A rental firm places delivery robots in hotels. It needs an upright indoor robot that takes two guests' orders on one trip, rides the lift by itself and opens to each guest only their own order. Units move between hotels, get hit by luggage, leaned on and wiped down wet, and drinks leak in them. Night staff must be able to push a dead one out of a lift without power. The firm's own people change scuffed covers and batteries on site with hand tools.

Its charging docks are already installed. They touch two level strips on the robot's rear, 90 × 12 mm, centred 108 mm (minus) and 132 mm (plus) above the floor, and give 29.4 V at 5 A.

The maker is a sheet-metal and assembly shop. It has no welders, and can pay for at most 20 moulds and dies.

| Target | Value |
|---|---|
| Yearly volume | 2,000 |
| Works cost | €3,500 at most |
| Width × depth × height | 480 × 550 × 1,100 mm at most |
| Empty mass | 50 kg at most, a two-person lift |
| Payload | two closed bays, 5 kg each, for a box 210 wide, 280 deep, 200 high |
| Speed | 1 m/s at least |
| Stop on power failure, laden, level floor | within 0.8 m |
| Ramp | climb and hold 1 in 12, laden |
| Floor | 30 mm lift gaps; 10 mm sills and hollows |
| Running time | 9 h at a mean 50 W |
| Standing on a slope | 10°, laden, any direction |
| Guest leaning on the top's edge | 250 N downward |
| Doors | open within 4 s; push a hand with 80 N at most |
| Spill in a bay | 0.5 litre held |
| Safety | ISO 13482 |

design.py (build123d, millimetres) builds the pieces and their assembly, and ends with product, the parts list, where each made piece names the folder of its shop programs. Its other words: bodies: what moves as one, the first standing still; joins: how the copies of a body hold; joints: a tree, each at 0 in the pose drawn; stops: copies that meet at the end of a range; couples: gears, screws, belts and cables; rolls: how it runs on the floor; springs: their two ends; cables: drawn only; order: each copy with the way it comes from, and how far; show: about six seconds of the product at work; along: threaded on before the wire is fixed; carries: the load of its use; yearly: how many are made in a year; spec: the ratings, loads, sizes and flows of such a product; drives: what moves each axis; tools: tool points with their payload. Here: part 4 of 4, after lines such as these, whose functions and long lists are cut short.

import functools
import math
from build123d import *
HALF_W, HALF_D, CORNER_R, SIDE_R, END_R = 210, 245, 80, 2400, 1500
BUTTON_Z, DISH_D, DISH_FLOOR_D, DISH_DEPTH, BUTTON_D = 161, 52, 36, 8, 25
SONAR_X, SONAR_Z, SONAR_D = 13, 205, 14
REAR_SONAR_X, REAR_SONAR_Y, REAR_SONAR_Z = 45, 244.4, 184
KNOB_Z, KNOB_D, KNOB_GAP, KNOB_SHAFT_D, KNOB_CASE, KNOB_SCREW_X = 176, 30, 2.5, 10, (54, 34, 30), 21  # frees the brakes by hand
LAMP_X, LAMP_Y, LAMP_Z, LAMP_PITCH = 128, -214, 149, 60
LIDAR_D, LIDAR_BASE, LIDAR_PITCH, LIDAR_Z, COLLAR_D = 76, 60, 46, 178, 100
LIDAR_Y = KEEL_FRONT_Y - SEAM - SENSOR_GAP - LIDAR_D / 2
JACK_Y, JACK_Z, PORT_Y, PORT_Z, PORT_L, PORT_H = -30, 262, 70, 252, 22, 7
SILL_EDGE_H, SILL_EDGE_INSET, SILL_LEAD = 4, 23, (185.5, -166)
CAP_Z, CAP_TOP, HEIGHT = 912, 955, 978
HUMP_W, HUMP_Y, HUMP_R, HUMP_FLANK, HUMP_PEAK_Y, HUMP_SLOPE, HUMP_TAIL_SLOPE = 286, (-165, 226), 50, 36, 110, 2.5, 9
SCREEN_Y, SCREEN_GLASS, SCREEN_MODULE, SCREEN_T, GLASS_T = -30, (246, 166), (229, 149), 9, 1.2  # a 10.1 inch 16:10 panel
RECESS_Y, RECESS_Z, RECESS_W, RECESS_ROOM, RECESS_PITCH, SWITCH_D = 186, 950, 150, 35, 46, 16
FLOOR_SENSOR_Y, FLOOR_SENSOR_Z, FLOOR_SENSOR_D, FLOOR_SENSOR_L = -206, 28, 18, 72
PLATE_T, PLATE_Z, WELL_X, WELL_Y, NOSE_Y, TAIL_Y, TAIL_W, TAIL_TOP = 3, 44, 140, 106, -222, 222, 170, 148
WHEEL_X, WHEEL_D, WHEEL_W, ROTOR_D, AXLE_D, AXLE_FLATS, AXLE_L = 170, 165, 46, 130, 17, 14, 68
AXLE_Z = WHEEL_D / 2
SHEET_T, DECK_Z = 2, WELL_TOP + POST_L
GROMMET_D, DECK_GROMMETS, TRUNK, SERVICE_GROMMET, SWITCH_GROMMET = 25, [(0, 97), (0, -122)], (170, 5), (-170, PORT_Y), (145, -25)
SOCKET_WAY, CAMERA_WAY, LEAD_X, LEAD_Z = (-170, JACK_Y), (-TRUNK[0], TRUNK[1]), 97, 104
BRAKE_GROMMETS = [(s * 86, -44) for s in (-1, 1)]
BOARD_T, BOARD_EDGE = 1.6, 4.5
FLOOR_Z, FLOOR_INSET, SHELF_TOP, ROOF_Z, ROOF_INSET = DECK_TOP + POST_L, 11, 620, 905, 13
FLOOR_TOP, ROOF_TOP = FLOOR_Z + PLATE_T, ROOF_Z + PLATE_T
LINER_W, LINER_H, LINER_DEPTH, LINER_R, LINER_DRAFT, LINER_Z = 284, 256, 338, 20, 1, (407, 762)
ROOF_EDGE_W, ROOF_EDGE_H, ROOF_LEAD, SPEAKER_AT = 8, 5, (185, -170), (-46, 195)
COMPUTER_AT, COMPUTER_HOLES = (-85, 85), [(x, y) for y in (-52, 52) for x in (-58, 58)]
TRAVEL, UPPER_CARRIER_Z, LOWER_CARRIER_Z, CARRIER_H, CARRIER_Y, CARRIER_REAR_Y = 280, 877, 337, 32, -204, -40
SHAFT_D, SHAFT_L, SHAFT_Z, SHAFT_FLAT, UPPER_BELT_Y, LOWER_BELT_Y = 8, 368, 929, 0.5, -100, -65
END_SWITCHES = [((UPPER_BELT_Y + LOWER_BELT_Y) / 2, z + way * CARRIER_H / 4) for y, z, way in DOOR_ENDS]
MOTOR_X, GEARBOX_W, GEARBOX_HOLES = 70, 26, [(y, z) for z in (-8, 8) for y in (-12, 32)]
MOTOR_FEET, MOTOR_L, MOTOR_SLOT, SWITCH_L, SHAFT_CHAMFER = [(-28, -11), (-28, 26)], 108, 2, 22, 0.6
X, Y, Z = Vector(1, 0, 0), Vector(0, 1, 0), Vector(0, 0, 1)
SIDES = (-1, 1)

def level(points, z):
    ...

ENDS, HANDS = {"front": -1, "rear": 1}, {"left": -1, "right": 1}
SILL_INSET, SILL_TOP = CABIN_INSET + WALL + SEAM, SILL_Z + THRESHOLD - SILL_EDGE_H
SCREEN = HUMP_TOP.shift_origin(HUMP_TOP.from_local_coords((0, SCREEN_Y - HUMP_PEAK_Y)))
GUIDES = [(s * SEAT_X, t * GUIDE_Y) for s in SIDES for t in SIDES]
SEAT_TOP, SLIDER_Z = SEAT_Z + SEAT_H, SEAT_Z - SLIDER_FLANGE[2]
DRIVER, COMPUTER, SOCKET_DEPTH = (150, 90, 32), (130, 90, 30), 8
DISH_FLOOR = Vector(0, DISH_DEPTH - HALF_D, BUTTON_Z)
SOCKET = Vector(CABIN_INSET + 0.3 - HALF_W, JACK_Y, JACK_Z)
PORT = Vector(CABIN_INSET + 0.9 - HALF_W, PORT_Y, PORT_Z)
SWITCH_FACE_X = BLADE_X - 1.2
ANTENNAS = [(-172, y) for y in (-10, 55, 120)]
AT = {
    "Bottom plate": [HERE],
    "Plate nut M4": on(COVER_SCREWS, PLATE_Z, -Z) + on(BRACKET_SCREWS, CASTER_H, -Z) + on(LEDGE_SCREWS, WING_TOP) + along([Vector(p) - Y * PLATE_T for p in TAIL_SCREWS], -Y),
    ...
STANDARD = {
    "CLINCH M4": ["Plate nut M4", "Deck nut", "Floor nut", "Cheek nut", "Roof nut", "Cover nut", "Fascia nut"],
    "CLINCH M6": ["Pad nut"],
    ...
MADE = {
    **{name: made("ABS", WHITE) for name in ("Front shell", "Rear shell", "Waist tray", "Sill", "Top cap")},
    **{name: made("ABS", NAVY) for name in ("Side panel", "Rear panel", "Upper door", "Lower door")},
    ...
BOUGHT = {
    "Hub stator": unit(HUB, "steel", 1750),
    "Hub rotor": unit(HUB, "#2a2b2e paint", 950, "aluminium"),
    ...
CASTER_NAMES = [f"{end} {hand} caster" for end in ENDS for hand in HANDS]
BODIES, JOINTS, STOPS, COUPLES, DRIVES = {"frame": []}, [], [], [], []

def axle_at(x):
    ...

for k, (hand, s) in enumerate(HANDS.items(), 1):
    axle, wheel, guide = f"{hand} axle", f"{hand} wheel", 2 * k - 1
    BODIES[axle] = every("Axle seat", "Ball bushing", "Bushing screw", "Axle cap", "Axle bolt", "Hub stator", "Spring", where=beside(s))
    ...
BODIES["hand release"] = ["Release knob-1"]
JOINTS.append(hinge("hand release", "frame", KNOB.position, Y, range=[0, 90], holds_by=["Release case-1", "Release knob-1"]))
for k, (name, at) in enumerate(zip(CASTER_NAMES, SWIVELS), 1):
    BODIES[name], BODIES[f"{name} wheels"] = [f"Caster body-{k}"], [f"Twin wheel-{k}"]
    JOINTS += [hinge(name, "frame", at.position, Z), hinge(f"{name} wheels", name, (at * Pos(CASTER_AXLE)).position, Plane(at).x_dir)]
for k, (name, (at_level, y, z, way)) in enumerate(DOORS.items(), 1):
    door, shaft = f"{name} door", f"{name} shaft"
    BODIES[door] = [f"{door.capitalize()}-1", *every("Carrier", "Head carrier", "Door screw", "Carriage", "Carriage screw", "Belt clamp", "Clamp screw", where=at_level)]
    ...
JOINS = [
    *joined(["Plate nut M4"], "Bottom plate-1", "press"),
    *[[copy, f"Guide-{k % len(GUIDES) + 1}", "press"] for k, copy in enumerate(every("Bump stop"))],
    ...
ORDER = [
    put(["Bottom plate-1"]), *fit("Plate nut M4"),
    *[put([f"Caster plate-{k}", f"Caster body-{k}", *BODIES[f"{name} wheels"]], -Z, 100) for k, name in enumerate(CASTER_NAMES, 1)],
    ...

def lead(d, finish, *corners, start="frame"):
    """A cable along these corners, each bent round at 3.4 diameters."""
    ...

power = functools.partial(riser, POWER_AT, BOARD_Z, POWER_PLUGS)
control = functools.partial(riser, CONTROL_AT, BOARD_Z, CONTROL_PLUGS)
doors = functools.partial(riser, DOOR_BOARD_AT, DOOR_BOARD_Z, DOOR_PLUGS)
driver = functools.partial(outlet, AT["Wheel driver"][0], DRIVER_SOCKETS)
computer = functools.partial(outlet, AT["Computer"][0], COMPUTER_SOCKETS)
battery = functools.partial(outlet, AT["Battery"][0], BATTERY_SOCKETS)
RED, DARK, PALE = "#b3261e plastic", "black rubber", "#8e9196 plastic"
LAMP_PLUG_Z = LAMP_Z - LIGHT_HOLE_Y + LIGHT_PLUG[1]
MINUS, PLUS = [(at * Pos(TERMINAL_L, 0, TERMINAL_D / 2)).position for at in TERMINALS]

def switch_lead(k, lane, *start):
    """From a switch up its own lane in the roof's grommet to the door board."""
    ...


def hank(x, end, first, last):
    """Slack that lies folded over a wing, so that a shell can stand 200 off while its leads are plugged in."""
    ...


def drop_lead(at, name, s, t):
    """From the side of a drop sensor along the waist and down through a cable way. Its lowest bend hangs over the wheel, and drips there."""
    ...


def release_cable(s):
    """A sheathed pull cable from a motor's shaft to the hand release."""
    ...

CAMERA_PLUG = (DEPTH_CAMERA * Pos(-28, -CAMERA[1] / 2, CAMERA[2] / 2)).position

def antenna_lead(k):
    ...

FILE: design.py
CABLES = [
    lead(7, RED, *battery("lead", 26), (-52, 86, 62), (-52, 86, 112), *[(*DECK_GROMMETS[0], z) for z in (112, 212)], *power("battery", 212)[::-1]),
    lead(7, RED, *power("drive", 202), *driver("supply", 82)[::-1]),
    lead(3.5, RED, PLUS, (-20, PLUS.Y, PLUS.Z), (-20, 140, PLUS.Z), (-20, 140, 190), (-58, 112, 190), *[Vector(p) + Y * 2 for p in power("dock", 190)[::-1]]),
    lead(3.5, DARK, MINUS, (20, MINUS.Y, MINUS.Z), (20, 210, MINUS.Z), (20, 210, 134), (-12, 138, 134), (-12, 138, 196), (-58, 104, 196),
         *[Vector(p) - Y * 2 for p in power("dock", 196)[::-1]]),
    lead(4, DARK, SOCKET + X * 13, (-183, JACK_Y, JACK_Z), (*SOCKET_WAY, 240), (*SOCKET_WAY, 192), *power("socket", 192)[::-1]),
    lead(5, PALE, *power("link", 190), *control("link", 190)[::-1]),
    lead(4, PALE, *control("driver", 186), (-92, -32, 186), (-92, 122, 186), *driver("can", 66)[::-1]),
    *[lead(6, DARK, (s * (WHEEL_X - AXLE_L), 0, AXLE_Z), (s * 80, 0, AXLE_Z), (s * 80, 46, LEAD_Z), (s * LEAD_X, 74, LEAD_Z), *driver(s, LEAD_X - DRIVER[0] / 2)[::-1], start=axle_at(s)) for s in SIDES],
    *[lead(3, RED, (s * (WHEEL_X - AXLE_L), -5.5, AXLE_Z), (x, -5.5, AXLE_Z), (x, y, AXLE_Z), (x, y, z), *power(f"{hand} brake", z)[::-1], start=axle_at(s))
      for (hand, s), (x, y), z in zip(HANDS.items(), BRAKE_GROMMETS, (192, 204))],
    lead(4, DARK, *control("scanner", 195), (0, LIDAR_Y + LIDAR_BASE / 2, 195)),
    *[release_cable(s) for s in SIDES],
    lead(3, PALE, *power("knob", 184), *level([(-30, 20), (-30, 130), (-10, 165), (-10, TAIL_Y - PLATE_T - KNOB_CASE[2])], 184)),
    *[lead(3, DARK, *control(f"front {hand} sonar", SONAR_Z), *hank(s * 86, -1, SONAR_Z, SONAR_Z), *[(s * x, 15 - HALF_D, SONAR_Z) for x in (60, SONAR_X + SONAR_D / 2 + 1.5)]) for hand, s in HANDS.items()],
    *[lead(3, DARK, *control(f"rear {hand} sonar", 187), *level([(s * 40, -64), (s * 112, -64)], 187), *hank(s * 112, 1, 187, REAR_SONAR_Z),
           *[(s * REAR_SONAR_X, y, REAR_SONAR_Z) for y in (195, REAR_SONAR_Y - 18)]) for hand, s in HANDS.items()],
    *[drop_lead(at, f"{end} {hand} drop", s, t) for at, (end, t, hand, s) in zip(AT["Drop sensor"], [(*e, *h) for e in ENDS.items() for h in HANDS.items()])],
    lead(3, DARK, *control("floor", 180), *[(*DECK_GROMMETS[1], z) for z in (180, 125)], *[(0, FLOOR_SENSOR_Y, z) for z in (125, FLOOR_SENSOR_Z + FLOOR_SENSOR_L)]),
    lead(3.5, PALE, *control("button", 186), *hank(112, -1, 186, BUTTON_Z), *[DISH_FLOOR + (x, 24, 0) for x in (60, BUTTON_D / 2 - 2)]),
    *[lead(4, PALE, *control(f"{end} {hand}", 180), (s * LAMP_X, y, 180), *hank(s * LAMP_X, t, 180, LAMP_PLUG_Z), (s * LAMP_X, -t * (LAMP_Y + BOARD_T), LAMP_PLUG_Z))
      for hand, s in HANDS.items() for (end, t), y in zip(ENDS.items(), (-70, -56))],
    lead(4, DARK, CAMERA_PLUG, *level([(CAMERA_PLUG.X, CAMERA_PLUG.Y), (-60, CAMERA_PLUG.Y), (-112, -180), (-112, -118)], 194), *[(CAMERA_WAY[0] - 6, CAMERA_WAY[1], z) for z in (208, 923)], *computer("camera", 35)[::-1]),
    lead(6, RED, *power("trunk", 204), *[(TRUNK[0] - 3.5, TRUNK[1] + 2, z) for z in (204, 940)], *doors("power", 940)[::-1]),
    lead(5, PALE, *control("trunk", 196), *[(TRUNK[0] + 4.5, TRUNK[1], z) for z in (196, 936)], *doors("data", 936)[::-1]),
    lead(4, DARK, PORT + X * 16, (*SERVICE_GROMMET, PORT_Z), *computer("service", 20)[::-1]),
    lead(4, DARK, (15.5 - MOTOR_X, -165, SHAFT_Z + 2), (-35, -165, SHAFT_Z + 2), (-25, -130, 910.5), (20, -60, 910.5), (20, 10, 910.5), (45, 45, 936), *doors("upper motor", 936)[::-1]),
    lead(4, DARK, (MOTOR_X + 6, LOWER_BELT_Y + MOTOR_L, 936), (MOTOR_X + 6, 50, 936), *doors("lower motor", 936)[::-1]),
    *[switch_lead(rank, (0, 1.5 - rank), (SWITCH_FACE_X - SWITCH_L, y, z), (SWITCH_GROMMET[0], y, z)) for rank, (y, z) in enumerate(sorted(END_SWITCHES, key=lambda p: -p[1]))],
    switch_lead(4, (1.5, 0), (*SILL_LEAD, SILL_TOP), *level([SILL_LEAD, (172, -140), (172, -45)], FLOOR_TOP + 2)),
    lead(3, DARK, (*ROOF_LEAD, ROOF_Z), *level([ROOF_LEAD, (157, -135), (157, -45)], 940), (159, 10, 928), *doors("switch 6", 928)[::-1]),
    lead(4, RED, *level([(0, RECESS_Y + 7.5), (0, 218), (140, 218), (140, 162), (66, 162)], 934), *doors("stop", 934)[::-1]),
    lead(3, PALE, *level([(RECESS_PITCH, RECESS_Y + 7.5), (RECESS_PITCH, 210), (150, 210), (150, 182), (82, 182)], 928), *doors("release", 928)[::-1]),
    lead(5, PALE, *doors("computer", 941), *computer("supply", 18)[::-1]),
    lead(5, DARK, *computer("screen", 28), *level([(10, 12), (10, -30), (-100, -30)], 923), SCREEN.offset(-SCREEN_T).intersect(Axis((-100, -30, 0), Z))),
    lead(3, PALE, *computer("speaker", SPEAKER_AT[1] - 10 - COMPUTER_AT[1] - COMPUTER[1] / 2)),
    *[antenna_lead(k) for k in range(len(ANTENNAS))],
]

product = {
    "name": "Hotel delivery robot",
    "yearly": 2000,
    "pieces": {**{name: {"folder": name.lower().replace(" ", "_"), **piece} for name, piece in MADE.items()}, **BOUGHT,
               **{name: {"bought": size} for size, names in STANDARD.items() for name in names}},
    "bodies": BODIES,
    "joins": JOINS,
    "joints": JOINTS,
    "stops": STOPS,
    "couples": COUPLES,
    "drives": DRIVES,
    "springs": [{"copy": f"Spring-{k}", "from": ["frame", [x, y, DECK_Z]], "to": [axle_at(x), [x, y, SEAT_TOP]]} for k, (x, y) in enumerate(GUIDES, 1)],
    "rolls": {"along": list(-Y), "wheels": [["left wheel", "Tyre-1"], ["right wheel", "Tyre-2"], *[[f"{name} wheels", *BODIES[f"{name} wheels"]] for name in CASTER_NAMES]]},
    "tools": [{"on": f"Bay liner-{k}", "at": [0, 0, z - LINER_H / 4], "payload_kg": 5} for k, z in enumerate(LINER_Z, 1)],
    "carries": [{"on": [f"Drip tray-{k}"], "newtons": 50} for k in (1, 2)],
    # Supply rails; their ground is tied to the frame at one screw of the power board
    #   battery, 25.2 V: 25 A fuse and stop relay to the wheel driver (17 A rated, 23 A peak); 2 A fuse to the release button; 5 A fuse and main switch to all else
    #   precharge: the controller switches 22 ohms to the driver for half a second, and gives up if its supply doesn't rise; a 0.2 A PTC fuse guards the resistor should the switch stick
    #   main switch: the power button only wakes it, and the control board holds it on. After a press of 3 s at rest, or at 21 V, the computer shuts down and the board lets go
    #   charging, 29.4 V 5 A: from the dock's bars or the side socket, each through a pair of diodes that keeps it dead from inside; 10 A fuse. It needs no controller, and revives a flat pack
    #   interlock: the side socket's switch contact and the hand release's switch, in series. A plug in the socket or a turned knob holds the stop relay open by wire
    #   12 V 3 A from the power board: control board, scanner, drop sensors, lights. The control board makes 5 V 0.5 A (sonars, floor sensor) and 3.3 V
    #   12 V 3 A from the door board: computer, screen, end switches. The door board makes 3.3 V; the computer gives 5 V to camera and service port
    # Loads and inputs, each on a cable of its own
    #   hub motors and their encoders: wheel driver, 6 mm leads out of the shafts; 4 mm lead with CAN and the enable wire from the control board
    #   wheel brakes, 24 V 0.46 A each, on when dead: power board, 3 mm leads; an 18 V clamp makes them drop in fast. Two 4 mm pull cables free them by hand; the knob's switch: power board, 3 mm lead
    #   door motors and their encoders: the door board's two H-bridges, limited to 0.64 A or 50 N, 4 mm leads; four end switches, which sense the carriers' steel blades across 1.2 mm: door board, 3 mm leads
    #   two safety edges, which reverse a door: door board, 3 mm leads
    #   scanner: 4 mm lead to the control board, its data on to the computer; two sonars ahead and two behind, floor sensor, four drop sensors, power button, four lights: control board
    #   stop button: 4 mm lead to the door board; one contact cuts the H-bridges, whose controller reads the stop and waits for a new command; the other, through the 6 mm power trunk, feeds stop relay, brakes and the driver's enable, and drops all three at once
    #   the control board reads the driver's supply, and doesn't free the brakes if the relay has welded
    #   release button, 3 mm lead to the door board: while it is held, even after a stop or switched off, it frees the brakes for pushing; it feeds no motor
    #   the depth camera looks level, and sees the floor from 450 ahead
    #   screen, depth camera, speaker, antennas, service port: computer; CAN and scanner data climb in the 5 mm trunk
    "cables": CABLES,
    "order": ORDER,
    "show": [{"move": {"roll": 500}, "seconds": 1.5}, {"light": True, "seconds": 0.3},
             {"move": {"upper door": TRAVEL}, "seconds": 1.2}, {"move": {"upper door": 0}, "seconds": 1},
             {"move": {"lower door": TRAVEL}, "seconds": 1.2}, {"move": {"lower door": 0}, "seconds": 1}, {"move": {"roll": 0}, "seconds": 1.3}],
    "spec": {"size": [2 * HALF_W, 2 * HALF_D, HEIGHT], "grams": 44000, "volts": 25.2, "watts": 50, "run_hours": 9,
             "loads": [{"on": "Top cap-1", "newtons": 250, "way": list(-Z), "at": [HUMP_W / 2 + 25, 0, CAP_TOP]}]},  # a guest leans on it
}
